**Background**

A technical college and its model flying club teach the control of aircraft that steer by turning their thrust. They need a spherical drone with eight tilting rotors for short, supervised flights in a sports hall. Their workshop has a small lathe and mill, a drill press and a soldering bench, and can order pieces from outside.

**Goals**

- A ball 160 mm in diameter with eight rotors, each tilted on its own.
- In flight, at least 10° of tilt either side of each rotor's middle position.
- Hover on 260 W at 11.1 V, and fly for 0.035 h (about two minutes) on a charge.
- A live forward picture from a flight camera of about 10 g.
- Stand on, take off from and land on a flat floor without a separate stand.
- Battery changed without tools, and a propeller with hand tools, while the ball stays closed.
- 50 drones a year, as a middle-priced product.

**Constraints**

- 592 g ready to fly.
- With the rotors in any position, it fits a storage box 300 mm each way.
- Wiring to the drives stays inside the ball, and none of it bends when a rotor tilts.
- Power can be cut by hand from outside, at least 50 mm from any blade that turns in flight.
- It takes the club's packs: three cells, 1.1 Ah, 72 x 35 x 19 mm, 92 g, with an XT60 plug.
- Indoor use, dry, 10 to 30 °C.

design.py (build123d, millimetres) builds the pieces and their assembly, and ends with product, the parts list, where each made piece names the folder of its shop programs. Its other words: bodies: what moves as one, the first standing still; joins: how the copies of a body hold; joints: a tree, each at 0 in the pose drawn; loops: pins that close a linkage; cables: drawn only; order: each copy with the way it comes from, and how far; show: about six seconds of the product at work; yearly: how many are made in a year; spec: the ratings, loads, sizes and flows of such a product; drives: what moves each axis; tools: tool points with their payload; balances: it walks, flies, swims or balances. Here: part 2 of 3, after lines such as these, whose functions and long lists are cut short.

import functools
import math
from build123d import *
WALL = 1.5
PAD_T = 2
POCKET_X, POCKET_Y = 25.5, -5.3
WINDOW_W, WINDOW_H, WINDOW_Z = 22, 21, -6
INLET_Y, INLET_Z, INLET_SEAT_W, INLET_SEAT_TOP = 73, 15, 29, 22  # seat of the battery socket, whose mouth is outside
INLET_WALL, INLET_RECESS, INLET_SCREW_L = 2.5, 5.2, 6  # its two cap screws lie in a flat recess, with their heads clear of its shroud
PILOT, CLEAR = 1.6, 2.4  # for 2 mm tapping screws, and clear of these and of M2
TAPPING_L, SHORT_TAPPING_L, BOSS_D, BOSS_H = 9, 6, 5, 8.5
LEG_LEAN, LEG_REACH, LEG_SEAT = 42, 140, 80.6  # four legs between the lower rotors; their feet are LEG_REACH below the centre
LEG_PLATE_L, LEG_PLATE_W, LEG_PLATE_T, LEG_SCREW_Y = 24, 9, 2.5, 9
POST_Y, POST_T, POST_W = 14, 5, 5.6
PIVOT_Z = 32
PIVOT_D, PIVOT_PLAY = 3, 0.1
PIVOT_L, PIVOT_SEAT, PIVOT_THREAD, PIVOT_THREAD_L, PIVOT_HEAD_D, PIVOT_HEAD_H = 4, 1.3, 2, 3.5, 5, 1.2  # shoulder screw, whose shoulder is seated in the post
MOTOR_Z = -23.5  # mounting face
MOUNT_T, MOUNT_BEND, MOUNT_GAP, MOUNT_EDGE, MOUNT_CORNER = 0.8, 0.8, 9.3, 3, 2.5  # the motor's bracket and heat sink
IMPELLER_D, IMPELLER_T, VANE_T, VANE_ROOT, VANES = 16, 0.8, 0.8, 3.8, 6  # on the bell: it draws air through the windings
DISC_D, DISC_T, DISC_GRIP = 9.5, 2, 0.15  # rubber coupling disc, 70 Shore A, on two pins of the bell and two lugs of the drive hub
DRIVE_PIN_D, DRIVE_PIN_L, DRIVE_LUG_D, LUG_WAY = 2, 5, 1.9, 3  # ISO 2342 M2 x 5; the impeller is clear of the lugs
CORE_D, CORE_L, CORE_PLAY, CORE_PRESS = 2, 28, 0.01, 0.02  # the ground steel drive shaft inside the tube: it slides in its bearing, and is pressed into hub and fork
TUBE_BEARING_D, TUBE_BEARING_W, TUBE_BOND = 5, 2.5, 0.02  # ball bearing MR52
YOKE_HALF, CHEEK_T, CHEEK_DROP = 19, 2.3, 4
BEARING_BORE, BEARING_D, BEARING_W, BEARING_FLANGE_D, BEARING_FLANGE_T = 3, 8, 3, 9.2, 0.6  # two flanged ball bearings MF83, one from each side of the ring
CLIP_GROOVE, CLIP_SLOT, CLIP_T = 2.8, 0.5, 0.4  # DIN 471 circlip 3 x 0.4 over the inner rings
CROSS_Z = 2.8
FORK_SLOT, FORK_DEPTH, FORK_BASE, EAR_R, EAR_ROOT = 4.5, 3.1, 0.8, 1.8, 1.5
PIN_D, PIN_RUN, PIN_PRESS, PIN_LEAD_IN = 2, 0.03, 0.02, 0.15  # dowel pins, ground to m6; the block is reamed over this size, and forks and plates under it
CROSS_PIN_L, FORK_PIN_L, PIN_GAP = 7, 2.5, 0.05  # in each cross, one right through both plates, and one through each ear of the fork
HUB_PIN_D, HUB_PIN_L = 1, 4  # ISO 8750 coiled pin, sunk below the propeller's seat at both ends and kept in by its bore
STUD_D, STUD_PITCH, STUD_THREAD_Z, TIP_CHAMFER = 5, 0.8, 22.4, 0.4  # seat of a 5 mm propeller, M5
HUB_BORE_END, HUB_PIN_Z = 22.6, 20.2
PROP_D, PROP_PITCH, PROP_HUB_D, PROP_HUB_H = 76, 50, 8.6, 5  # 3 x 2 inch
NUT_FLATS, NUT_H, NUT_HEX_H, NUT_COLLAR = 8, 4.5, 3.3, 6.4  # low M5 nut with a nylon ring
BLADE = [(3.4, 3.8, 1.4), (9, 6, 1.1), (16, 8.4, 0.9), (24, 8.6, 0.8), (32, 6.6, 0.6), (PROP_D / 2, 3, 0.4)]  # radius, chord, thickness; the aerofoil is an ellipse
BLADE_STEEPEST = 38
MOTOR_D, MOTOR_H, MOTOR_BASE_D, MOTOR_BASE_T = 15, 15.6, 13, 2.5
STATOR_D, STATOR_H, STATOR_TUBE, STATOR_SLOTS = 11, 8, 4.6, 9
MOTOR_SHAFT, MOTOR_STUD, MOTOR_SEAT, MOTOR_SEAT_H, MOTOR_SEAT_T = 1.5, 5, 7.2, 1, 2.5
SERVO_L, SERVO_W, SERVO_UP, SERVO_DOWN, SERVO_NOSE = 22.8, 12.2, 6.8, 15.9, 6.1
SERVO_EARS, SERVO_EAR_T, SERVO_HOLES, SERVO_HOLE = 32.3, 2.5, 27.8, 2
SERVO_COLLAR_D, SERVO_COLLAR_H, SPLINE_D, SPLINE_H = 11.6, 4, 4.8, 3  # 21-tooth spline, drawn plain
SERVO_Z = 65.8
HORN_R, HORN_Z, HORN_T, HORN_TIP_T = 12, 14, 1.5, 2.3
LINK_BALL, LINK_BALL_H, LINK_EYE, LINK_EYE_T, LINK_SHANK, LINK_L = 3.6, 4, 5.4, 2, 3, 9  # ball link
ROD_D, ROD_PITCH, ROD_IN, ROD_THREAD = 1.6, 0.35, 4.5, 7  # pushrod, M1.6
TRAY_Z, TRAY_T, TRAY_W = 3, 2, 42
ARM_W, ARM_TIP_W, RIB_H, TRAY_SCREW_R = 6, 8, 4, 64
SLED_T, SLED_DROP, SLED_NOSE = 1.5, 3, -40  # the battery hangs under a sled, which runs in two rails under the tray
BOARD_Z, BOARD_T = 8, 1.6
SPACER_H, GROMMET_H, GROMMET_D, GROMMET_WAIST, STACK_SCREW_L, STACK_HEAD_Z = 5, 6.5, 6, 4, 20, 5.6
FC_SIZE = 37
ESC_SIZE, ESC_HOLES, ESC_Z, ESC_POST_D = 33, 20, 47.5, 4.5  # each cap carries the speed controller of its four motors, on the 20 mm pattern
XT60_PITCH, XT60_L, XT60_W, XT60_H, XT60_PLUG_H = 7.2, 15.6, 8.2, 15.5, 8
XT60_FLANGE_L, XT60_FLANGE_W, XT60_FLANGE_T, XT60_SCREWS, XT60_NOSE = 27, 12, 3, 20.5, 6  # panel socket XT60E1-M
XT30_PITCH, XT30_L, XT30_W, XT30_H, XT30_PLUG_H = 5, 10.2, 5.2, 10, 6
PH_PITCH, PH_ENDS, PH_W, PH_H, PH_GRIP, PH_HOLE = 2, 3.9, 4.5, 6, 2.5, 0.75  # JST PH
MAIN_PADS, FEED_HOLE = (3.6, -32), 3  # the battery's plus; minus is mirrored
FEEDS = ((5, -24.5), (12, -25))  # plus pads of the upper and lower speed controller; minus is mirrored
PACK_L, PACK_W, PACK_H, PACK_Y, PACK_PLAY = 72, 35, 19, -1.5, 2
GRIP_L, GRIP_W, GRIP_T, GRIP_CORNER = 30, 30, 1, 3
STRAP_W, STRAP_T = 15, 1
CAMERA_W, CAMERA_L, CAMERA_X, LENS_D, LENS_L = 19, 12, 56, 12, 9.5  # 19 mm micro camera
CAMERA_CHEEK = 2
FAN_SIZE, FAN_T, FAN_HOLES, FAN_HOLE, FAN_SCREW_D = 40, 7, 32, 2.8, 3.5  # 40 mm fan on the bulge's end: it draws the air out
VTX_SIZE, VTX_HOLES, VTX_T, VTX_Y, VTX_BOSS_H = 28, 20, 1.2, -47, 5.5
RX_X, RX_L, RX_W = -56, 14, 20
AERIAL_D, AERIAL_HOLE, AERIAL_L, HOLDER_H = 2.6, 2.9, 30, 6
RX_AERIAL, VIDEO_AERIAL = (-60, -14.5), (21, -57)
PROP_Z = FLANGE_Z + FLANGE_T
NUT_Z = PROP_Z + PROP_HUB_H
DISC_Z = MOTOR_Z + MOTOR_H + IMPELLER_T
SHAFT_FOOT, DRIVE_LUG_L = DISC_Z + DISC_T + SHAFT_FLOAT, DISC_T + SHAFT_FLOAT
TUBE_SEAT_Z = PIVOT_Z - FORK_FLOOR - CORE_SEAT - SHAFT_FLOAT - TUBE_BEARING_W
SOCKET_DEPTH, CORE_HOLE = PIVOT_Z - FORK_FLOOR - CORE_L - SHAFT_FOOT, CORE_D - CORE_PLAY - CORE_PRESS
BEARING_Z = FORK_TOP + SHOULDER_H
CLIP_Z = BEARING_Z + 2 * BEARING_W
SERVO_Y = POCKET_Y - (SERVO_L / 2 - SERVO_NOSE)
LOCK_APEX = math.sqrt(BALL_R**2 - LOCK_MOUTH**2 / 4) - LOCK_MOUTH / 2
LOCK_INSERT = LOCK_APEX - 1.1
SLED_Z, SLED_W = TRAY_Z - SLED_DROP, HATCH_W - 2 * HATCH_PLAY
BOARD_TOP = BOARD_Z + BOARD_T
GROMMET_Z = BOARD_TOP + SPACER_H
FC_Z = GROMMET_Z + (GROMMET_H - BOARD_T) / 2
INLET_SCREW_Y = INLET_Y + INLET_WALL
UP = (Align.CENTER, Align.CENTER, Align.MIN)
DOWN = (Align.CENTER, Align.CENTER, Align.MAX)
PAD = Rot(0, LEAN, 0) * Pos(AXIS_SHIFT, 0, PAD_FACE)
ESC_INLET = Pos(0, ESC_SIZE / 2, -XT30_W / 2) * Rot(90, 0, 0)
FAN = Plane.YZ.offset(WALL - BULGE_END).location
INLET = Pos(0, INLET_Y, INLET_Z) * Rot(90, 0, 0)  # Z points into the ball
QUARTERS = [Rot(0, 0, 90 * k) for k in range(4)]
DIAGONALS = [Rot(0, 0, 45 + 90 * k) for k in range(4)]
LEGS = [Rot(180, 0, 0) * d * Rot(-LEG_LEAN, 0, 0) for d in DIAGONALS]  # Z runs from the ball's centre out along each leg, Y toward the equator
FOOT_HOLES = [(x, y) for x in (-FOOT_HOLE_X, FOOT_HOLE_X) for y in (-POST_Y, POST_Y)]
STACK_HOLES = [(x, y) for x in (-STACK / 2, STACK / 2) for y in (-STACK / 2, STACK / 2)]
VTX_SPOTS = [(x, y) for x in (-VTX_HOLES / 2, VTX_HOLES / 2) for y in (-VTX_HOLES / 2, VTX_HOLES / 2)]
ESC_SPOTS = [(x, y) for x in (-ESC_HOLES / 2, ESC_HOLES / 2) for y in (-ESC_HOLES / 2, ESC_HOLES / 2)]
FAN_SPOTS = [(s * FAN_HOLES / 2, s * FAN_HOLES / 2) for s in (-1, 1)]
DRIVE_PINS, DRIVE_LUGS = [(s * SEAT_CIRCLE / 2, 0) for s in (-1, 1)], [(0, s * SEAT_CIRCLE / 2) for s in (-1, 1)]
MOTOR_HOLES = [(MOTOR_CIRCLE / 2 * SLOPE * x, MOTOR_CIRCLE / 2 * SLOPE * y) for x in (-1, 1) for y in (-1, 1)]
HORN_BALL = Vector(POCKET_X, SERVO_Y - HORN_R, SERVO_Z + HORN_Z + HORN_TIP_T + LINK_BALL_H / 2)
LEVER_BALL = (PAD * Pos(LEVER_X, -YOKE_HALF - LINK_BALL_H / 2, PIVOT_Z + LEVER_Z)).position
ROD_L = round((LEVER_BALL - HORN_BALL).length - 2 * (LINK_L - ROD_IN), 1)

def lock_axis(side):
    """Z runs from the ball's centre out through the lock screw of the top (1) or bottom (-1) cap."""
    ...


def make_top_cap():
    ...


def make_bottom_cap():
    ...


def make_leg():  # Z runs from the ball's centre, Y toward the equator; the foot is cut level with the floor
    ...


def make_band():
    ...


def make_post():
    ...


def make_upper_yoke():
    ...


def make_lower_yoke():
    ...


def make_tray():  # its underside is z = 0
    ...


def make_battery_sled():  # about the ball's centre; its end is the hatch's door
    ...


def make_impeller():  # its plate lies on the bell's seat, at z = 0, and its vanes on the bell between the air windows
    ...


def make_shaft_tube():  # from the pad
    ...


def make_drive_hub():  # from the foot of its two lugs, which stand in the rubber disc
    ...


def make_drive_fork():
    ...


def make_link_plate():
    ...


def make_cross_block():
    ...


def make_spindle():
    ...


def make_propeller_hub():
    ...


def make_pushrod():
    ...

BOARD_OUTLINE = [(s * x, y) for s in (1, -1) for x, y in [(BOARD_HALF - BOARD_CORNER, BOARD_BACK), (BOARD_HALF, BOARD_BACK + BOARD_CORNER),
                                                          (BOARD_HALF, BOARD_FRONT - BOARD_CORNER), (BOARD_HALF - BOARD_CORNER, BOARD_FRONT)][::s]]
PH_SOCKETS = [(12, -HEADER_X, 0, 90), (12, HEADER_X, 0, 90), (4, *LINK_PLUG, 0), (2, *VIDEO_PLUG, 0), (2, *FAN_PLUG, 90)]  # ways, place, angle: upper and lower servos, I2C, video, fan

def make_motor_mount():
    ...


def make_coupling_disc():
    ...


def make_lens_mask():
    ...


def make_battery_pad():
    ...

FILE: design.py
def make_distribution_board():
    with BuildPart() as board:
        with BuildSketch():
            Polygon(*BOARD_OUTLINE, align=None)
            with Locations(*STACK_HOLES):
                Circle(3.2 / 2, mode=Mode.SUBTRACT)
            with Locations(*[(s * x, y) for x, y in (MAIN_PADS, *FEEDS) for s in (-1, 1)]):
                Circle(FEED_HOLE / 2, mode=Mode.SUBTRACT)
            for ways, x, y, angle in PH_SOCKETS:
                with Locations(Pos(x, y) * Rot(0, 0, angle)):
                    with GridLocations(PH_PITCH, 0, ways, 1):
                        Circle(PH_HOLE / 2, mode=Mode.SUBTRACT)
        extrude(amount=BOARD_T)
    return board.part


# ================================================================ bought units
def make_motor_base():
    with BuildPart() as base:
        with BuildSketch():
            Circle(MOTOR_BASE_D / 2)
            with Locations((-MOTOR_BASE_D / 2, 0), (0, -MOTOR_BASE_D / 2), (0, MOTOR_BASE_D / 2)):
                Circle(2, mode=Mode.SUBTRACT)  # open between the arms; the leads leave at +x
            with Locations(*MOTOR_HOLES):
                Circle(1, mode=Mode.SUBTRACT)
        extrude(amount=MOTOR_BASE_T)
        Cylinder(STATOR_TUBE / 2, MOTOR_H - 3, align=UP)  # bearing tube
        Cylinder(MOTOR_SHAFT / 2 + 0.03, MOTOR_H, align=UP, mode=Mode.SUBTRACT)
    return base.part


def make_motor_stator():
    with BuildPart() as stator:
        with Locations((0, 0, MOTOR_H / 2)):
            Cylinder(STATOR_D / 2, STATOR_H)
            Cylinder(STATOR_D / 2 - 1, STATOR_H + 1.8)  # the coils stand out at both ends
            Cylinder(STATOR_TUBE / 2, MOTOR_H, mode=Mode.SUBTRACT)
            with PolarLocations(STATOR_D * 0.43, STATOR_SLOTS):
                Box(STATOR_D * 0.3, 0.5, MOTOR_H, mode=Mode.SUBTRACT)
    return stator.part


def make_motor_bell():
    with BuildPart() as bell:
        with BuildSketch(Plane.XY.offset(MOTOR_BASE_T + 0.5)):
            Circle(MOTOR_D / 2)
            Circle(STATOR_D / 2 + 0.25, mode=Mode.SUBTRACT)  # steel ring with its magnets
        extrude(amount=MOTOR_H - MOTOR_BASE_T - 2)
        with BuildSketch(Plane.XY.offset(MOTOR_H - MOTOR_SEAT_T)):
            Circle(MOTOR_D / 2)
            with PolarLocations(4.7, VANES, 180 / VANES):
                Circle(1, mode=Mode.SUBTRACT)  # air windows
        extrude(amount=MOTOR_SEAT_T - MOTOR_SEAT_H)
        with Locations((0, 0, MOTOR_H)):
            Cylinder(MOTOR_SEAT / 2, MOTOR_SEAT_T, align=DOWN)
            with Locations(*DRIVE_PINS):
                Cylinder(DRIVE_PIN_D / 2, MOTOR_SEAT_T, align=DOWN, mode=Mode.SUBTRACT)  # M2
        Cylinder(MOTOR_SHAFT / 2, MOTOR_H + MOTOR_STUD, align=UP)
        chamfer(bell.edges().group_by(Axis.Z)[-1], 0.15)
    return bell.part


def make_servo_case():
    middle = SERVO_NOSE - SERVO_L / 2
    with BuildPart() as case:
        with BuildSketch(Plane.XY.offset(-SERVO_DOWN)):
            with Locations((middle, 0)):
                RectangleRounded(SERVO_L, SERVO_W, 0.6)
        extrude(amount=SERVO_DOWN + SERVO_UP)
        with BuildSketch():
            with Locations((middle, 0)):
                RectangleRounded(SERVO_EARS, SERVO_W, 1)
                with GridLocations(SERVO_HOLES, 0, 2, 1):
                    Circle(SERVO_HOLE / 2, mode=Mode.SUBTRACT)
        extrude(amount=SERVO_EAR_T)
        with BuildSketch(Plane.XY.offset(SERVO_UP)):  # gear covers
            Circle(SERVO_COLLAR_D / 2)
            with Locations((-6.6, 0)):
                Circle(2.8)
        extrude(amount=SERVO_COLLAR_H)
        with Locations((0, 0, SERVO_UP)):
            Cylinder(SPLINE_D / 2 + 0.05, SERVO_COLLAR_H, align=UP, mode=Mode.SUBTRACT)
    return case.part


SPLINE_TOP = SERVO_UP + SERVO_COLLAR_H + SPLINE_H


def make_servo_output():
    with BuildPart() as output:
        with Locations((0, 0, SPLINE_TOP)):
            Cylinder(SPLINE_D / 2, SERVO_COLLAR_H + SPLINE_H - 0.05, align=DOWN)
            Cylinder(1, SPLINE_H + 1, align=DOWN, mode=Mode.SUBTRACT)  # M2
    return output.part


def make_servo_horn():
    with BuildPart() as horn:
        with Locations((0, 0, HORN_Z + HORN_T)):
            Cylinder(SPLINE_D / 2 + 1.2, SPLINE_H + 1.2, align=DOWN)
        with BuildSketch(Plane.XY.offset(HORN_Z)):
            Polygon((0, -2.6), (HORN_R, -1.6), (HORN_R, 1.6), (0, 2.6), align=None)
        extrude(amount=HORN_T)
        with Locations((HORN_R, 0, HORN_Z)):
            Cylinder(2, HORN_TIP_T, align=UP)
            Cylinder(ROD_D / 2, HORN_TIP_T, align=UP, mode=Mode.SUBTRACT)  # M1.6
        with Locations((0, 0, SPLINE_TOP)):
            Cylinder(SPLINE_D / 2, SPLINE_H, align=DOWN, mode=Mode.SUBTRACT)
            Cylinder(1.1, SPLINE_H, align=UP, mode=Mode.SUBTRACT)
    return horn.part


def make_link_ball():
    with BuildPart() as ball:
        Sphere(LINK_BALL / 2)
        Cylinder(1.2, LINK_BALL_H)
        Cylinder(ROD_D / 2 + 0.03, LINK_BALL_H, mode=Mode.SUBTRACT)
    return ball.part


def make_link_eye():
    with BuildPart() as eye:
        Cylinder(LINK_EYE / 2, LINK_EYE_T, rotation=(0, 0, 180))
        with BuildSketch(Plane.YZ.offset(LINK_EYE / 2 - 0.6)):
            Circle(LINK_EYE_T / 2 - 0.1)
        with BuildSketch(Plane.YZ.offset(LINK_L - ROD_IN - 1)):
            Circle(LINK_SHANK / 2)
        loft()
        with BuildSketch(Plane.YZ.offset(LINK_L - ROD_IN - 1)):
            Circle(LINK_SHANK / 2)
        extrude(amount=ROD_IN + 1)
        with BuildSketch(Plane.YZ.offset(LINK_L)):
            Circle(ROD_D / 2)  # M1.6
        extrude(amount=-ROD_IN - 0.6, mode=Mode.SUBTRACT)
        Sphere(LINK_BALL / 2 + 0.03, mode=Mode.SUBTRACT)
    return eye.part


def make_ring(bore, outside, height):
    with BuildPart() as ring:
        Cylinder(outside / 2, height, align=UP)
        Cylinder(bore / 2, height, align=UP, mode=Mode.SUBTRACT)
    return ring.part


def make_outer_ring():
    with BuildPart() as ring:
        Cylinder(BEARING_D / 2, BEARING_W, align=UP)
        Cylinder(BEARING_FLANGE_D / 2, BEARING_FLANGE_T, align=UP)
        Cylinder(4.7 / 2, BEARING_W, align=UP, mode=Mode.SUBTRACT)
        with Locations((0, 0, 0), (0, 0, BEARING_W)):  # the shields lie below the faces
            Cylinder(7 / 2, 0.4, mode=Mode.SUBTRACT)
    return ring.part


def make_propeller(hand):
    """Two blades along Y, with the pitch of a right-hand (1) or left-hand (-1) screw. The lower ones are fitted face down, and push toward the ball."""
    with BuildPart() as blade:
        for r, chord, thick in BLADE:
            with BuildSketch(Plane.XZ.offset(-r)):
                with Locations((0, PROP_HUB_H / 2)):
                    Ellipse(chord / 2, thick / 2, rotation=-hand * min(BLADE_STEEPEST, math.degrees(math.atan(PROP_PITCH / (2 * math.pi * r)))))
        loft()
    with BuildPart() as propeller:
        Cylinder(PROP_HUB_D / 2, PROP_HUB_H, align=UP)
        with PolarLocations(0, 2):
            add(blade.part)
        Cylinder(STUD_D / 2 + 0.03, PROP_HUB_H, align=UP, mode=Mode.SUBTRACT)
    return propeller.part


def make_speed_controller():
    """Pads and sockets are on the underside, which faces the open side of the cap."""
    socket = make_socket(XT30_L, XT30_W, XT30_H)
    with BuildPart() as esc:
        with BuildSketch():
            RectangleRounded(ESC_SIZE, ESC_SIZE, 2)
            with Locations(*ESC_SPOTS):
                Circle(CLEAR / 2, mode=Mode.SUBTRACT)
        extrude(amount=BOARD_T)
        with Locations((0, 0, BOARD_T)):
            with GridLocations(3.7, 3.7, 8, 3):  # 24 MOSFETs
                Box(3.2, 3.2, 1, align=UP)
        with GridLocations(14, 6, 2, 2):  # a controller for each motor
            Box(4, 4, 0.9, align=DOWN)
        with Locations((0, 2.1 - ESC_SIZE / 2)):  # signal socket
            Box(10, 4.2, 2.9, align=DOWN)
        with Locations(ESC_INLET):  # XT30
            add(socket)
    return esc.part


def make_flight_controller():
    with BuildPart() as fc:
        with BuildSketch():
            RectangleRounded(FC_SIZE, FC_SIZE, 3)
            with Locations(*STACK_HOLES):
                Circle(GROMMET_WAIST / 2, mode=Mode.SUBTRACT)
        extrude(amount=BOARD_T)
        with Locations((0, 0, BOARD_T)):
            Box(10, 10, 1.4, rotation=(0, 0, 45), align=UP)  # processor
            with Locations((9, -7), (-9, -7)):  # gyroscope, barometer
                Box(3, 3, 0.9, align=UP)
            with Locations((0, FC_SIZE / 2 - 3.5)):  # USB-C
                Box(9, 7, 3.2, align=UP)
            with Locations((0, 2.5 - FC_SIZE / 2)):  # speed controllers and I2C
                Box(20, 4.2, 2.9, align=UP)
            with GridLocations(FC_SIZE - 5, 0, 2, 1):  # camera and video; receiver
                Box(4.2, 14, 2.9, align=UP)
    return fc.part


def make_grommet():
    with BuildPart() as grommet:
        Cylinder(GROMMET_WAIST / 2, GROMMET_H)
        with Locations((0, 0, -(GROMMET_H + BOARD_T) / 4), (0, 0, (GROMMET_H + BOARD_T) / 4)):
            Cylinder(GROMMET_D / 2, (GROMMET_H - BOARD_T) / 2)
        Cylinder(3.1 / 2, GROMMET_H, mode=Mode.SUBTRACT)
    return grommet.part


def make_video_transmitter():
    with BuildPart() as vtx:
        with BuildSketch():
            RectangleRounded(VTX_SIZE, VTX_SIZE, 2)
            with Locations(*VTX_SPOTS):
                Circle(CLEAR / 2, mode=Mode.SUBTRACT)
        extrude(amount=VTX_T)
        Box(14, 14, 2.5, align=DOWN)
        with Locations((0, 0, VTX_T)):
            Box(24, 13, 2, align=UP)  # heat sink
            with GridLocations(3.8, 0, 7, 1):
                Box(1.2, 13, 5, align=UP)
            with Locations((0, VTX_SIZE / 2 - 2.1)):  # socket
                Box(8, 4.2, 2.9, align=UP)
    return vtx.part


def make_fan():
    with BuildPart() as fan:
        with BuildSketch():
            RectangleRounded(FAN_SIZE, FAN_SIZE, (FAN_SIZE - FAN_HOLES) / 2)
            Circle(FAN_SIZE / 2 - 1, mode=Mode.SUBTRACT)
            with GridLocations(FAN_HOLES, FAN_HOLES, 2, 2):
                Circle(FAN_HOLE / 2, mode=Mode.SUBTRACT)
        extrude(amount=FAN_T)
        Box(FAN_SIZE - 1, 1.6, 1, align=UP)  # struts
        Box(3, FAN_SIZE - 1, 1, align=UP)
        Cylinder(FAN_SIZE / 4 - 1, FAN_T - 0.4, align=UP)
        with Locations((0, 0, FAN_T / 2 + 0.4)):
            with PolarLocations(FAN_SIZE / 3 - 0.4, 7):
                Box(FAN_SIZE / 4, 8, 0.6, rotation=(30, 0, 0))
    return fan.part


def make_receiver():
    with BuildPart() as rx:
        Box(RX_L, RX_W, 2, align=UP)  # board on its foam tape
        Box(5, 12, 3.5, align=UP)
        with Locations((RX_L / 2 - 2.1, 0, 2)):  # socket
            Box(4.2, 6, 2.9, align=UP)
    return rx.part


def make_aerial():
    with BuildPart() as aerial:
        Cylinder(AERIAL_D / 2, AERIAL_L, align=UP)
        chamfer(aerial.edges().filter_by(GeomType.CIRCLE), 0.4)
    return aerial.part


def make_video_aerial():
    with BuildPart() as aerial:
        with Locations((0, 0, AERIAL_L - 10)):
            Cylinder(4.5, 9, align=DOWN)
        fillet(aerial.edges().filter_by(GeomType.CIRCLE), 2)
        Cylinder(AERIAL_D / 2, AERIAL_L - 12, align=UP)
    return aerial.part


def make_camera():
    """Looks along X; the origin lies between its side screws."""
    with BuildPart() as camera:
        with BuildSketch(Plane.YZ):
            RectangleRounded(CAMERA_W, CAMERA_W, 2)
        extrude(amount=CAMERA_L / 2, both=True)
        with BuildSketch(Plane.YZ.offset(CAMERA_L / 2)):
            Circle(LENS_D / 2)
        extrude(amount=LENS_L)
        with Locations((CAMERA_L / 2 + LENS_L, 0, 0)):
            Cylinder(LENS_D / 2 - 2, 1.2, rotation=(0, 90, 0), mode=Mode.SUBTRACT)
        with Locations((-CAMERA_L / 2, 0, 0)):  # socket
            Box(3, 7, 4.2)
        with Locations((0, -CAMERA_W / 2, 0), (0, CAMERA_W / 2, 0)):
            Cylinder(1, 7, rotation=(90, 0, 0), mode=Mode.SUBTRACT)  # M2
    return camera.part


def make_battery():
    with BuildPart() as pack:
        Box(PACK_L, PACK_W, PACK_H, align=DOWN)
        fillet(pack.edges().filter_by(Axis.X), 2)
    return pack.part


def make_strap():
    height = SLED_T + GRIP_T + PACK_H
    with BuildPart() as strap:
        with BuildSketch(Plane.YZ):
            with Locations((0, SLED_T - height / 2)):
                RectangleRounded(PACK_W + 2 * STRAP_T, height + 2 * STRAP_T, STRAP_T + 0.5)
                RectangleRounded(PACK_W, height, 0.5, mode=Mode.SUBTRACT)
        extrude(amount=STRAP_W / 2, both=True)
    return strap.part


def keyed(length, width):
    """Outline of a plug's housing: two corners are cut, so that it mates one way only."""
    with BuildSketch() as outline:
        Rectangle(length, width)
        chamfer(outline.vertices().group_by(Axis.X)[0], width / 4)
    return outline.sketch


def make_socket(length, width, height):
    """Mouth at z = 0, facing down."""
    outside, mouth = keyed(length, width), keyed(length - 1.6, width - 1.6)
    with BuildPart() as socket:
        extrude(outside, amount=height)
        extrude(mouth, amount=height / 2, mode=Mode.SUBTRACT)
    return socket.part

def make_panel_socket():
    housing, outside = make_socket(XT60_L, XT60_W, XT60_H), keyed(XT60_L, XT60_W)
    with BuildPart() as socket:
        with BuildSketch(Plane.XY.offset(XT60_NOSE)):
            RectangleRounded(XT60_FLANGE_L, XT60_FLANGE_W, 3)
            add(outside, mode=Mode.SUBTRACT)
            with GridLocations(XT60_SCREWS, 0, 2, 1):
                Circle(2.5 / 2, mode=Mode.SUBTRACT)  # M2.5 nuts, moulded in
        extrude(amount=XT60_FLANGE_T)
        add(housing)
    return socket.part


def ph_length(ways):
    return (ways - 1) * PH_PITCH + PH_ENDS


def make_board_socket(ways):
    housing = make_socket(ph_length(ways), PH_W, PH_H)
    with BuildPart() as socket:
        add(housing)
        with Locations((0, 0, PH_H)):
            with GridLocations(PH_PITCH, 0, ways, 1):
                Cylinder(PH_HOLE / 2 - 0.05, 2 * BOARD_T, align=UP)
    return socket.part


def make_plug(length, width, socket_height, grip):
    outside, nose = keyed(length, width), keyed(length - 1.6, width - 1.6)
    with BuildPart() as plug:
        extrude(outside, amount=-grip)
        extrude(nose, amount=socket_height / 2 - 0.3)
    return plug.part


# ================================================================ standard parts
def make_screw(d, length, head_d, head_h, key=0.0, point=0.0):
    """Socket cap screw with a key, pan head with a cross recess without; a tapping screw has a point."""
    with BuildPart() as screw:
        Cylinder(head_d / 2, head_h, align=UP)
        chamfer(screw.edges().group_by(Axis.Z)[-1], 0.15 if key else head_h * 0.4)
        Cylinder(d / 2, length - point, align=DOWN)
        if point:
            with Locations((0, 0, -length)):
                Cone(0.2, d / 2, point, align=UP)
        with BuildSketch(Plane.XY.offset(head_h)):
            if key:
                RegularPolygon(key / 2, 6, major_radius=False)
            else:
                Rectangle(d, d / 4)
                Rectangle(d / 4, d)
        extrude(amount=-head_h * 0.55, mode=Mode.SUBTRACT)
    return screw.part


def make_countersunk_screw(d, length, head_d, key):
    with BuildPart() as screw:
        Cone(d / 2, head_d / 2, (head_d - d) / 2, align=DOWN)
        Cylinder(d / 2, length, align=DOWN)
        with BuildSketch():
            RegularPolygon(key / 2, 6, major_radius=False)
        extrude(amount=-1.1, mode=Mode.SUBTRACT)
    return screw.part


def make_drive_pin():
    """Headless screw with a plain shank; the origin is the middle of its slotted end."""
    with BuildPart() as pin:
        Cylinder(DRIVE_PIN_D / 2, DRIVE_PIN_L, align=DOWN)
        chamfer(pin.edges().filter_by(GeomType.CIRCLE), 0.2)
        Box(0.3, DRIVE_PIN_D, 0.7, align=DOWN, mode=Mode.SUBTRACT)
    return pin.part


def make_pivot_screw():
    with BuildPart() as screw:
        Cylinder(PIVOT_HEAD_D / 2, PIVOT_HEAD_H, align=UP)
        chamfer(screw.edges().group_by(Axis.Z)[-1], 0.3)
        Cylinder(PIVOT_D / 2 - 0.01, PIVOT_L, align=DOWN)
        Cylinder(PIVOT_THREAD / 2, PIVOT_L + PIVOT_THREAD_L, align=DOWN)
        with BuildSketch(Plane.XY.offset(PIVOT_HEAD_H)):
            RegularPolygon(1.5 / 2, 6, major_radius=False)
        extrude(amount=-PIVOT_HEAD_H, mode=Mode.SUBTRACT)
    return screw.part


def make_pin(d, length):
    with BuildPart() as pin:
        Cylinder(d / 2, length, align=UP)
        chamfer(pin.edges().filter_by(GeomType.CIRCLE), d / 10)
    return pin.part


def make_insert(d):
    with BuildPart() as insert:
        Cylinder(d / 2 + 0.5, 4, align=DOWN)
        Cylinder(d / 2, 4, align=DOWN, mode=Mode.SUBTRACT)
    return insert.part


def make_nut(d, flats, height):
    with BuildPart() as nut:
        Cylinder(flats * 0.58, height, align=UP)
        chamfer(nut.edges().filter_by(GeomType.CIRCLE), flats * 0.075)
        with BuildSketch():
            RegularPolygon(flats / 2, 6, major_radius=False, rotation=30)
            Circle(d / 2, mode=Mode.SUBTRACT)
        extrude(amount=height, mode=Mode.INTERSECT)
    return nut.part


def make_lock_nut(d, flats, height, hex_height, collar):
    hexagon = make_nut(d, flats, hex_height)
    with BuildPart() as nut:
        add(hexagon)
        with Locations((0, 0, hex_height)):
            Cone(flats / 2 - 0.25, collar / 2, height - hex_height, align=UP)
        Cylinder(d / 2, height, align=UP, mode=Mode.SUBTRACT)
    return nut.part


def make_circlip():
    inner, lug, gap, lug_w = CLIP_GROOVE / 2, 1.9, 0.8, 1.7
    with BuildPart() as clip:
        with BuildSketch():
            with Locations((0, 0.16)):
                Circle(inner + 0.64)  # it thins toward its lugs
            with Locations((0, -0.6 * inner)):
                Rectangle(gap + 2 * lug_w, inner + lug, align=(Align.CENTER, Align.MAX))
            Circle(inner + lug, mode=Mode.INTERSECT)
            Circle(inner, mode=Mode.SUBTRACT)
            Rectangle(gap, inner + 2 * lug, align=(Align.CENTER, Align.MAX), mode=Mode.SUBTRACT)
            with Locations(*[(s * (gap + lug_w) / 2, -lug) for s in (-1, 1)]):
                Circle(0.5, mode=Mode.SUBTRACT)  # for the pliers
        extrude(amount=CLIP_T)
    return clip.part


# ================================================================ places
CENTRE = Pos(0, 0, LEG_REACH)


class Station:
    """One rotor unit. 1 to 4 stand on the top cap (side 1), 5 to 8 are their mirror images below (side -1)."""

    def __init__(self, number):
        self.number, self.quarter, self.side = number, (number - 1) % 4, 1 if number <= 4 else -1
        side = self.side
        self.hand = side * (-1) ** self.quarter
        self.cap = CENTRE * QUARTERS[self.quarter] * Rot(90 - 90 * side, 0, 0)
        self.pad = self.cap * PAD
        self.pivot = self.pad * Pos(0, 0, PIVOT_Z)
        self.crosses = [self.pivot * Pos(0, 0, z) for z in (-CROSS_Z, CROSS_Z)]
        self.bearings = [self.pivot * Pos(0, 0, BEARING_Z), self.pivot * Pos(0, 0, CLIP_Z) * Rot(180, 0, 0)]
        self.motor = self.pad * Pos(0, 0, MOTOR_Z)
        self.servo = self.cap * Pos(POCKET_X, side * SERVO_Y, SERVO_Z) * Rot(0, 0, -90 * side)
        horn, lever = (Vector(p.X, side * p.Y, p.Z) for p in (HORN_BALL, LEVER_BALL))
        way = (lever - horn).normalized()
        self.balls = [self.cap * Pos(horn), self.cap * Pos(lever) * Rot(90 * side, 0, 0)]
        self.eyes = [self.cap * Plane(p, x_dir=x, z_dir=n - x * n.dot(x)).location for p, x, n in ((horn, way, Vector(0, 0, 1)), (lever, -way, Vector(0, 1, 0)))]
        self.rod = self.cap * Plane((horn + lever - way * ROD_L) / 2, z_dir=way).location


STATIONS = [Station(n) for n in range(1, 9)]
CAPS = [CENTRE, CENTRE * Rot(180, 0, 0)]
ESCS = [cap * Pos(0, 0, ESC_Z) for cap in CAPS]
TRAY, BOARD = CENTRE * Pos(0, 0, TRAY_Z), CENTRE * Rot(0, 0, 180)
VTX = TRAY * Pos(0, VTX_Y, VTX_BOSS_H)
PACK = CENTRE * Pos(0, PACK_Y, SLED_Z) * Rot(0, 0, 90)
XT60 = CENTRE * INLET * Pos(0, 0, -XT60_NOSE)
PH = [BOARD * Pos(x, y, BOARD_Z + BOARD_T / 2) * Rot(0, 0, angle) * Rot(0 if k == 1 else 180, 0, 0) * Pos(0, 0, -PH_H - BOARD_T / 2) for k, (_, x, y, angle) in enumerate(PH_SOCKETS)]

if __name__ == "__main__":
    post, mount, upper_yoke, lower_yoke = make_post(), make_motor_mount(), make_upper_yoke(), make_lower_yoke()
    shaft, block, spindle, hub, rod = make_pin(CORE_D - CORE_PLAY, CORE_L), make_cross_block(), make_spindle(), make_propeller_hub(), make_pushrod()
    tube, drive_hub, drive_fork, link_plate = make_shaft_tube(), make_drive_hub(), make_drive_fork(), make_link_plate()
    tube_inner_ring, tube_outer_ring = make_ring(CORE_D, 2.9, TUBE_BEARING_W), make_ring(3, TUBE_BEARING_D, TUBE_BEARING_W)
    impeller, disc, drive_pin = make_impeller(), make_coupling_disc(), make_drive_pin()
    base, stator, bell = make_motor_base(), make_motor_stator(), make_motor_bell()
    case, output, horn, ball, eye = make_servo_case(), make_servo_output(), make_servo_horn(), make_link_ball(), make_link_eye()
    inner_ring, outer_ring = make_ring(BEARING_BORE, 4.6, BEARING_W), make_outer_ring()
    right_prop, left_prop, pivot_screw = make_propeller(1), make_propeller(-1), make_pivot_screw()
    lock_nut, stack_nut = make_lock_nut(STUD_D, NUT_FLATS, NUT_H, NUT_HEX_H, NUT_COLLAR), make_lock_nut(3, 5.5, 4, 2.4, 4.4)
    small_nut, circlip = make_nut(ROD_D, 3.2, 1.3), make_circlip()
    cross_pin, fork_pin, hub_pin = make_pin(PIN_D, CROSS_PIN_L), make_pin(PIN_D, FORK_PIN_L), make_pin(HUB_PIN_D, HUB_PIN_L)
    motor_screw, horn_screw = (make_screw(2, length, 4, 1.6) for length in (3, 5))
    tapping, short_tapping = (make_screw(2, length, 3.8, 1.66, point=1.6) for length in (TAPPING_L, SHORT_TAPPING_L))
    camera_screw, stack_screw, fan_screw = make_screw(2, 5, 3.8, 2, key=1.5), make_screw(3, STACK_SCREW_L, 5.6, 2.4), make_screw(FAN_SCREW_D, 9.5, 6.6, 2.9, point=2.8)
    link_screw, lever_screw = (make_screw(ROD_D, length, 3, 1.6, key=1.5) for length in (6, 8))
    lock_screw, lock_insert, socket_screw = make_countersunk_screw(2.5, 8, 5.6, 1.5), make_insert(2.5), make_screw(2.5, INLET_SCREW_L, 4.5, 2.5, key=2)
    spacer, grommet, esc, aerial = make_nut(3, 5.5, SPACER_H), make_grommet(), make_speed_controller(), make_aerial()
    power_plug, leg = make_plug(XT30_L, XT30_W, XT30_H, XT30_PLUG_H), make_leg()
    ph_socket = {ways: make_board_socket(ways) for ways in (12, 4, 2)}
    ph_plug = {ways: make_plug(ph_length(ways), PH_W, PH_H, PH_GRIP) for ways in (12, 4, 2)}
    assembly = Compound(children=[
        CENTRE * make_band(),  # Band-1
        CENTRE * make_top_cap(),  # Top cap-1
        CENTRE * make_bottom_cap(),  # Bottom cap-1
        *[CENTRE * p * leg for p in LEGS],  # Leg
        *[CENTRE * p * Pos(0, y, LEG_SEAT + LEG_PLATE_T) * tapping for p in LEGS for y in (-LEG_SCREW_Y, LEG_SCREW_Y)],  # Leg screw
        *[CENTRE * lock_axis(s) * Pos(0, 0, LOCK_INSERT) * lock_insert for s in (1, -1)],  # Lock insert
        *[CENTRE * lock_axis(s) * Pos(0, 0, LOCK_APEX + 5.6 / 2) * lock_screw for s in (1, -1)],  # Lock screw, nylon patch
        *[s.pad * Rot(0, 0, a) * Pos(0, POST_Y, 0) * post for s in STATIONS for a in (180, 0)],  # Post
        *[s.pad * Pos(x, y, -PAD_T - MOUNT_T) * Rot(180, 0, 0) * short_tapping for s in STATIONS for x, y in FOOT_HOLES],  # Post screw
        *[s.pad * mount for s in STATIONS],  # Motor mount
        *[s.motor * base for s in STATIONS],  # Motor base
        *[s.motor * stator for s in STATIONS],  # Motor stator
        *[s.motor * bell for s in STATIONS],  # Motor bell
        *[s.motor * Pos(x, y, -MOUNT_T) * Rot(180, 0, 0) * motor_screw for s in STATIONS for x, y in MOTOR_HOLES],  # Motor screw, thread lock
        *[s.pad * Pos(x, y, DISC_Z + DISC_T) * drive_pin for s in STATIONS for x, y in DRIVE_PINS],  # Drive pin, thread lock
        *[s.motor * Pos(0, 0, MOTOR_H) * impeller for s in STATIONS],  # Cooling impeller
        *[s.pad * Pos(0, 0, DISC_Z) * disc for s in STATIONS],  # Coupling disc
        *[s.pad * tube for s in STATIONS],  # Shaft tube
        *[s.pad * Pos(0, 0, TUBE_SEAT_Z) * tube_outer_ring for s in STATIONS],  # Tube bearing outer ring
        *[s.pad * Pos(0, 0, TUBE_SEAT_Z) * tube_inner_ring for s in STATIONS],  # Tube bearing inner ring
        *[s.pad * Pos(0, 0, SHAFT_FOOT) * drive_hub for s in STATIONS],  # Drive hub
        *[s.pad * Pos(0, 0, SHAFT_FOOT + SOCKET_DEPTH) * shaft for s in STATIONS],  # Drive shaft
        *[s.pivot * drive_fork for s in STATIONS],  # Drive fork
        *[p * Rot(90, 0, 0) * block for s in STATIONS for p in s.crosses],  # Cross block
        *[p * Rot(90, 0, 0) * Pos(0, 0, -CROSS_PIN_L / 2) * cross_pin for s in STATIONS for p in s.crosses],  # Cross pin
        *[s.pivot * Rot(a, 0, 0) * Pos(0, 0, FORK_SLOT / 2) * link_plate for s in STATIONS for a in (90, -90)],  # Link plate
        *[p * Rot(0, a, 0) * Pos(0, 0, PIN_D / 2 + PIN_GAP) * fork_pin for s in STATIONS for p in s.crosses for a in (-90, 90)],  # Fork pin
        *[s.pivot * spindle for s in STATIONS],  # Spindle
        *[s.pivot * upper_yoke for s in STATIONS if s.side > 0],  # Upper yoke
        *[s.pivot * lower_yoke for s in STATIONS if s.side < 0],  # Lower yoke
        *[s.pivot * Rot(a, 0, 0) * Pos(0, 0, POST_Y + POST_T / 2 - PIVOT_SEAT + PIVOT_L) * pivot_screw for s in STATIONS for a in (90, -90)],  # Pivot screw, thread lock
        *[p * outer_ring for s in STATIONS for p in s.bearings],  # Bearing outer ring
        *[p * inner_ring for s in STATIONS for p in s.bearings],  # Bearing inner ring
        *[s.pivot * Pos(0, 0, CLIP_Z) * circlip for s in STATIONS],  # Circlip
        *[s.pivot * hub for s in STATIONS],  # Propeller hub
        *[s.pivot * Pos(-HUB_PIN_L / 2, 0, HUB_PIN_Z) * Rot(0, 90, 0) * hub_pin for s in STATIONS],  # Hub pin
        *[s.pivot * Pos(0, 0, PROP_Z) * right_prop for s in STATIONS if s.hand > 0],  # Propeller CCW
        *[s.pivot * Pos(0, 0, PROP_Z) * left_prop for s in STATIONS if s.hand < 0],  # Propeller CW
        *[s.pivot * Pos(0, 0, NUT_Z) * lock_nut for s in STATIONS],  # Propeller nut
        *[s.servo * case for s in STATIONS],  # Servo case
        *[s.servo * output for s in STATIONS],  # Servo output
        *[s.servo * horn for s in STATIONS],  # Servo horn
        *[s.servo * Pos(0, 0, HORN_Z + HORN_T) * horn_screw for s in STATIONS],  # Horn screw, thread lock
        *[s.servo * Pos(SERVO_NOSE - SERVO_L / 2 + x, 0, 0) * Rot(180, 0, 0) * tapping for s in STATIONS for x in (-SERVO_HOLES / 2, SERVO_HOLES / 2)],  # Servo screw
        *[s.rod * rod for s in STATIONS],  # Pushrod
        *[p * eye for s in STATIONS for p in s.eyes],  # Link eye
        *[p * Pos(LINK_L, 0, 0) * Rot(0, 90, 0) * small_nut for s in STATIONS for p in s.eyes],  # Jam nut
        *[p * ball for s in STATIONS for p in s.balls],  # Link ball
        *[s.balls[0] * Pos(0, 0, LINK_BALL_H / 2) * link_screw for s in STATIONS],  # Link screw, thread lock
        *[s.balls[1] * Pos(0, 0, LINK_BALL_H / 2) * lever_screw for s in STATIONS],  # Lever screw
        *[s.balls[1] * Pos(0, 0, -LINK_BALL_H / 2 - CHEEK_T) * Rot(180, 0, 0) * small_nut for s in STATIONS],  # Lever nut, thread lock
        *[p * esc for p in ESCS],  # Speed controller
        *[p * Pos(x, y) * Rot(180, 0, 0) * tapping for p in ESCS for x, y in ESC_SPOTS],  # Controller screw
        *[p * ESC_INLET * power_plug for p in ESCS],  # Power plug
        CENTRE * FAN * make_fan(),  # Fan-1
        *[CENTRE * FAN * Pos(x, y, -WALL) * Rot(180, 0, 0) * fan_screw for x, y in FAN_SPOTS],  # Fan screw
        TRAY * make_tray(),  # Tray-1
        *[TRAY * d * Pos(TRAY_SCREW_R, 0, TRAY_T) * tapping for d in DIAGONALS],  # Tray screw
        VTX * make_video_transmitter(),  # Video transmitter-1
        *[VTX * Pos(x, y, VTX_T) * short_tapping for x, y in VTX_SPOTS],  # Transmitter screw
        BOARD * Pos(0, 0, BOARD_Z) * make_distribution_board(),  # Distribution board-1
        *[p * ph_socket[12] for p in PH[:2]],  # Servo socket
        *[p * ph_plug[12] for p in PH[:2]],  # Servo plug
        PH[2] * ph_socket[4],  # Bus socket-1
        PH[2] * ph_plug[4],  # Bus plug-1
        *[p * ph_socket[2] for p in PH[3:]],  # Supply socket
        *[p * ph_plug[2] for p in PH[3:]],  # Supply plug
        *[CENTRE * Pos(x, y, STACK_HEAD_Z) * Rot(180, 0, 0) * stack_screw for x, y in STACK_HOLES],  # Stack screw
        *[CENTRE * Pos(x, y, BOARD_TOP) * spacer for x, y in STACK_HOLES],  # Stack spacer
        *[CENTRE * Pos(x, y, GROMMET_Z + GROMMET_H / 2) * grommet for x, y in STACK_HOLES],  # Damping grommet
        CENTRE * Pos(0, 0, FC_Z) * make_flight_controller(),  # Flight controller-1
        *[CENTRE * Pos(x, y, GROMMET_Z + GROMMET_H) * stack_nut for x, y in STACK_HOLES],  # Stack lock nut
        CENTRE * Pos(CAMERA_X, 0, WINDOW_Z) * make_camera(),  # Camera-1
        CENTRE * Pos(CAMERA_X + CAMERA_L / 2, 0, WINDOW_Z) * Plane.YZ.location * make_lens_mask(),  # Lens mask-1
        *[CENTRE * Pos(CAMERA_X, 0, WINDOW_Z) * Rot(a, 0, 0) * Pos(0, 0, CAMERA_W / 2 + CAMERA_CHEEK) * camera_screw for a in (90, -90)],  # Camera screw, nylon patch
        TRAY * Pos(RX_X, 0, TRAY_T) * make_receiver(),  # Receiver-1
        TRAY * Pos(*RX_AERIAL, HOLDER_H - AERIAL_L + 2) * aerial,  # Receiver antenna-1
        TRAY * Pos(RX_X, AERIAL_L - 6, -HOLDER_H / 2) * Rot(90, 0, 0) * aerial,  # Receiver antenna-2
        TRAY * Pos(*VIDEO_AERIAL) * make_video_aerial(),  # Video antenna-1
        CENTRE * make_battery_sled(),  # Battery sled-1
        PACK * Pos(0, 0, -GRIP_T) * make_battery_pad(),  # Battery pad-1
        PACK * Pos(0, 0, -GRIP_T) * make_battery(),  # Battery-1
        PACK * make_strap(),  # Battery strap-1
        XT60 * make_panel_socket(),  # Battery socket-1
        *[CENTRE * Pos(s * XT60_SCREWS / 2, INLET_SCREW_Y, INLET_Z) * Rot(-90, 0, 0) * socket_screw for s in (-1, 1)],  # Socket screw, nylon patch
        XT60 * make_plug(XT60_L, XT60_W, XT60_H, XT60_PLUG_H),  # Battery plug-1
    ])


# ================================================================ product
def at(place, x=0, y=0, z=0):
    return list((place * Pos(x, y, z)).position)


def way(place, x=0, y=0, z=0):
    return list(((place * Pos(x, y, z)).position - place.position).normalized())


def copies(piece, each=1, number=1):
    """The copies of a piece that belong to one station, or the first few."""
    return [f"{piece}-{each * (number - 1) + k + 1}" for k in range(each)]


def put(names, place, x=0, y=0, z=0, travel=20):
    return {"put": names if isinstance(names, list) else [names], "from": way(place, x, y, z), "travel": travel}


def female(d, pitch, start, end):
    return {"male": False, "d": d, "pitch": pitch, "from": list(start), "to": list(end)}


def male(d, pitch, start, end):
    """On a shank that points to -Z."""
    return {"male": True, "d": d, "pitch": pitch, "from": [0, 0, -start], "to": [0, 0, -end]}


SHELL, BRACKET, BRIGHT = "#dcdcd6 plastic", "#38383a plastic", "chrome"
MOTOR = "brushless outrunner motor 1108, 6000 KV, 11.1 V, 10 A, sensorless, shaft 1.5"
SERVO = "hobby servo micro 9 g, plastic gears, potentiometer, 5 V, 0.15 N m"
LINK = "micro ball link M1.6, ball 3.6"
BEARING = "flanged ball bearing MF83ZZ, 3 x 8 x 3"
TUBE_BEARING = "ball bearing MR52ZZ, 2 x 5 x 2.5"
BLACK = "blackened steel"

pieces = {
    "Band": {"folder": "band", "material": "PA12", "finish": SHELL},
    "Top cap": {"folder": "top_cap", "material": "PA12", "finish": SHELL},
    "Bottom cap": {"folder": "bottom_cap", "material": "PA12", "finish": SHELL},
    "Leg": {"folder": "leg", "material": "PA12", "finish": BRACKET},
    "Post": {"folder": "post", "material": "PA12", "finish": BRACKET},
    "Upper yoke": {"folder": "upper_yoke", "material": "PA12", "finish": BRACKET},
    "Lower yoke": {"folder": "lower_yoke", "material": "PA12", "finish": BRACKET},
    "Motor mount": {"folder": "motor_mount", "material": "aluminium 5052-H32", "finish": "black anodised"},
    "Tray": {"folder": "tray", "material": "PA12", "finish": BRACKET},
    "Battery sled": {"folder": "battery_sled", "material": "PA12", "finish": SHELL},
    "Cooling impeller": {"folder": "cooling_impeller", "material": "PA12", "finish": BRACKET},
    "Coupling disc": {"folder": "coupling_disc", "material": "rubber FKM", "finish": "black rubber"},
    "Shaft tube": {"folder": "shaft_tube", "material": "aluminium 7075-T6", "finish": BRIGHT},
    "Drive hub": {"folder": "drive_hub", "material": "aluminium 7075-T6", "finish": BRIGHT},
    "Drive fork": {"folder": "drive_fork", "material": "aluminium 7075-T6", "finish": BRIGHT},
    "Link plate": {"folder": "link_plate", "material": "aluminium 7075-T6", "finish": BRIGHT},
    "Cross block": {"folder": "cross_block", "material": "sintered bronze", "finish": "bronze"},
    "Spindle": {"folder": "spindle", "material": "stainless steel 303", "finish": "stainless steel"},
    "Propeller hub": {"folder": "propeller_hub", "material": "aluminium 7075-T6", "finish": BRIGHT},
    "Pushrod": {"folder": "pushrod", "material": "stainless steel 304", "finish": "stainless steel"},
    "Lens mask": {"folder": "lens_mask", "material": "foam", "finish": "#0c0c0c foam"},
    "Battery pad": {"folder": "battery_pad", "material": "rubber EPDM", "finish": "black rubber"},
    "Distribution board": {"folder": "distribution_board", "material": "FR4", "finish": "green plastic"},
    "Motor base": {"bought": MOTOR, "material": "aluminium 7075", "finish": "black anodised", "grams": 1.1,
                   "threads": [female(2, 0.4, (x, y, 0), (x, y, MOTOR_BASE_T)) for x, y in MOTOR_HOLES]},
    "Motor stator": {"bought": MOTOR, "material": "copper on silicon steel", "finish": "copper", "grams": 3.6},
    "Motor bell": {"bought": MOTOR, "material": "aluminium and steel", "finish": "grey anodised", "grams": 3.3,
                   "threads": [female(DRIVE_PIN_D, 0.4, (x, y, MOTOR_H), (x, y, MOTOR_H - MOTOR_SEAT_T)) for x, y in DRIVE_PINS]},
    "Servo case": {"bought": SERVO, "material": "pa6, glass-filled", "finish": "#4a4a4e plastic", "grams": 8.3},
    "Servo output": {"bought": SERVO, "material": "brass", "finish": "brass", "grams": 0.69,
                     "threads": [female(2, 0.4, (0, 0, SPLINE_TOP), (0, 0, SPLINE_TOP - SPLINE_H - 1))]},
    "Servo horn": {"bought": "servo horn, aluminium, one arm, 12 mm, tapped M1.6, 21 teeth", "material": "aluminium 6061", "finish": "aluminium", "grams": 0.6,
                   "threads": [female(ROD_D, ROD_PITCH, (HORN_R, 0, HORN_Z + HORN_TIP_T), (HORN_R, 0, HORN_Z))]},
    "Link eye": {"bought": LINK, "material": "pom", "finish": SHELL, "grams": 0.1, "threads": [female(ROD_D, ROD_PITCH, (LINK_L, 0, 0), (LINK_L - ROD_IN - 0.6, 0, 0))]},
    "Link ball": {"bought": LINK, "material": "stainless steel", "finish": "stainless steel", "grams": 0.14},
    "Bearing outer ring": {"bought": BEARING, "material": "bearing steel", "finish": BLACK, "grams": 0.5},
    "Bearing inner ring": {"bought": BEARING, "material": "bearing steel", "finish": BLACK, "grams": 0.19},
    "Tube bearing outer ring": {"bought": TUBE_BEARING, "material": "bearing steel", "finish": BLACK, "grams": 0.13},
    "Tube bearing inner ring": {"bought": TUBE_BEARING, "material": "bearing steel", "finish": BLACK, "grams": 0.06},
    "Propeller CCW": {"bought": "propeller 3 x 2 inch, two blades, CCW, bore 5", "material": "PC", "finish": "clear", "grams": 0.7},
    "Propeller CW": {"bought": "propeller 3 x 2 inch, two blades, CW, bore 5", "material": "PC", "finish": "clear", "grams": 0.7},
    "Propeller nut": {"bought": "low nylon-insert lock nut M5, aluminium", "material": "aluminium", "finish": BRIGHT, "grams": 0.4,
                      "threads": [female(STUD_D, STUD_PITCH, (0, 0, 0), (0, 0, NUT_H))]},
    "Speed controller": {"bought": "4-in-1 brushless speed controller, 40 A, 3S to 6S, DShot, current sensor, 20 mm, with XT30 socket", "material": "FR4", "finish": "black plastic", "grams": 8},
    "Flight controller": {"bought": "flight controller F405 with gyroscope, accelerometer and barometer, 8 motor outputs, 30.5 mm", "material": "FR4", "finish": "blue plastic", "grams": 7},
    "Video transmitter": {"bought": "video transmitter 5.8 GHz, 25 to 500 mW, 7 to 26 V, with heat sink, 20 mm", "material": "FR4", "finish": "red anodised", "grams": 6},
    "Fan": {"bought": "axial fan 40 x 40 x 7, 12 V 1.2 W", "material": "PBT", "finish": "black plastic", "grams": 8},
    "Video antenna": {"bought": "video antenna 5.8 GHz, U.FL", "material": "ABS", "finish": "red plastic", "grams": 1.5},
    "Receiver": {"bought": "diversity radio receiver 2.4 GHz, 5 V, failsafe, on foam tape", "material": "FR4", "finish": "green plastic", "grams": 1.5},
    "Receiver antenna": {"bought": "sleeve antenna 2.4 GHz, U.FL", "material": "PVC", "finish": "black plastic", "grams": 0.4},
    "Camera": {"bought": "wide-angle flight camera, 19 mm, 5 V 1 W", "material": "ABS", "finish": "black plastic", "grams": 8,
               "threads": [female(2, 0.4, (0, s * CAMERA_W / 2, 0), (0, s * (CAMERA_W / 2 - 3.5), 0)) for s in (-1, 1)]},
    "Battery": {"bought": "lithium polymer battery pack 3S, 11.1 V, 1.1 Ah, 90C", "material": "lithium polymer", "finish": "blue plastic", "grams": 92},
    "Battery strap": {"bought": "hook-and-loop battery strap 15 x 150", "material": "fabric", "finish": "red fabric", "grams": 1.5},
    "Battery socket": {"bought": "XT60E1-M panel connector, male, 60 A, 100 A burst", "material": "PA6", "finish": "yellow plastic", "grams": 4.3,
                       "threads": [female(2.5, 0.45, (s * XT60_SCREWS / 2, 0, XT60_NOSE), (s * XT60_SCREWS / 2, 0, XT60_NOSE + XT60_FLANGE_T)) for s in (-1, 1)]},
    "Battery plug": {"bought": "XT60 connector, female, 60 A, 100 A burst", "material": "PA6", "finish": "yellow plastic", "grams": 3.4},
    "Power plug": {"bought": "XT30 connector, female, 30 A, 45 A burst", "material": "PA6", "finish": "yellow plastic", "grams": 0.9},
    **{f"{use} {half}": {"bought": f"JST PH {half}, {ways} ways, 2 A", "material": "PA6", "finish": "white plastic", "grams": round(grams * (ways + 1), 2)}
       for use, ways in (("Servo", 12), ("Bus", 4), ("Supply", 2)) for half, grams in (("socket", 0.05), ("plug", 0.04))},
    "Stack spacer": {"bought": "hexagon spacer M3 x 5, tapped through, nylon", "material": "PA6", "finish": "white plastic", "grams": 0.11,
                     "threads": [female(3, 0.5, (0, 0, 0), (0, 0, SPACER_H))]},
    "Damping grommet": {"bought": "flight controller grommet M3 x 6.5, for a 4 mm hole", "material": "silicone", "finish": "red rubber", "grams": 0.13},
    "Stack lock nut": {"bought": "nylon-insert lock nut M3, aluminium", "material": "aluminium", "finish": "black anodised", "grams": 0.17,
                       "threads": [female(3, 0.5, (0, 0, 0), (0, 0, 4))]},
    "Drive shaft": {"bought": "hardened and ground shaft 2 f6 x 28, stainless steel, sold to length", "material": "stainless steel 420", "finish": "stainless steel", "grams": 0.68},
    "Cross pin": {"bought": "hardened dowel pin 2 m6 x 7, stainless steel, sold to length", "material": "stainless steel 420", "finish": "stainless steel", "grams": 0.17},
    "Fork pin": {"bought": "hardened dowel pin 2 m6 x 2.5, stainless steel, sold to length", "material": "stainless steel 420", "finish": "stainless steel", "grams": 0.06},
    "Drive pin, thread lock": {"bought": "slotted headless screw with shank ISO 2342 M2 x 5", "material": "stainless steel", "finish": "stainless steel", "grams": 0.11,
                               "threads": [male(DRIVE_PIN_D, 0.4, DISC_T + IMPELLER_T, DRIVE_PIN_L)]},
    "Pivot screw, thread lock": {"bought": "shoulder screw 3 x 4, M2 x 3.5, low head", "material": "stainless steel", "finish": BLACK, "grams": 0.45,
                                 "threads": [male(PIVOT_THREAD, 0.4, PIVOT_L, PIVOT_L + PIVOT_THREAD_L)]},
    "Hub pin": {"bought": "coiled spring pin ISO 8750 1 x 4", "material": "stainless steel", "finish": "stainless steel", "grams": 0.03},
    "Circlip": {"bought": "shaft circlip DIN 471 3 x 0.4, groove 2.8 x 0.5", "material": "spring steel", "finish": BLACK, "grams": 0.031, "flexible": True},
    "Post screw": {"bought": "TAPPING 2x6", "finish": BLACK},
    "Servo screw": {"bought": "TAPPING 2x9"},
    "Controller screw": {"bought": "TAPPING 2x9"},
    "Tray screw": {"bought": "TAPPING 2x9"},
    "Leg screw": {"bought": "TAPPING 2x9"},
    "Transmitter screw": {"bought": "TAPPING 2x6"},
    "Fan screw": {"bought": "TAPPING 3.5x9.5"},
    "Motor screw, thread lock": {"bought": "ISO7045 M2x3"},
    "Horn screw, thread lock": {"bought": "ISO7045 M2x5"},
    "Camera screw, nylon patch": {"bought": "ISO4762 M2x5"},
    "Link screw, thread lock": {"bought": "ISO4762 M1.6x6"},
    "Lever screw": {"bought": "ISO4762 M1.6x8", "finish": BLACK},

    "Lever nut, thread lock": {"bought": "ISO4032 M1.6", "finish": BLACK},
    "Jam nut": {"bought": "ISO4032 M1.6"},
    "Stack screw": {"bought": "ISO7045 M3x20"},
    "Lock screw, nylon patch": {"bought": "ISO10642 M2.5x8", "finish": BLACK},
    "Socket screw, nylon patch": {"bought": "ISO4762 M2.5x6", "finish": BLACK},
    "Lock insert": {"bought": "INSERT M2.5x4"},
}

bodies, joints, loops, drives = {"frame": []}, [], [], []
# Glue: foam tape under the receiver, silicone round the antennas, contact adhesive under pad and mask, epoxy round the bearings, under the impellers and on the tubes' spigots and flanges.
# While a tube's epoxy cures, a V-block holds the tube in line with its spindle.
# Oil: a drop on each cross block every ten flights. Molybdenum grease in each drive hub's socket and where the drive shaft slides in its bearing. The propellers are balanced before they are fitted.
board_sockets = [*copies("Servo socket", 2), "Bus socket-1", *copies("Supply socket", 2)]
joins = [*[[name, "Tray-1", "glue"] for name in ("Receiver-1", "Video antenna-1", *copies("Receiver antenna", 2))], ["Lens mask-1", "Camera-1", "glue"],
         ["Lock insert-1", "Top cap-1", "press"], ["Lock insert-2", "Bottom cap-1", "press"], ["Top cap-1", "Band-1", "snap"], ["Bottom cap-1", "Band-1", "snap"],
         ["Battery pad-1", "Battery sled-1", "glue"], ["Battery strap-1", "Battery-1", "tie"], ["Battery strap-1", "Battery sled-1", "tie"], ["Battery sled-1", "Band-1", "snap"],
         ["Battery plug-1", "Battery socket-1", "press"], *[[f"Power plug-{k}", f"Speed controller-{k}", "press"] for k in (1, 2)],
         *[[name, "Distribution board-1", "solder"] for name in board_sockets], *[[name.replace("socket", "plug"), name, "press"] for name in board_sockets]]
builds, cap_steps, propeller_steps = [], {1: [], -1: []}, []
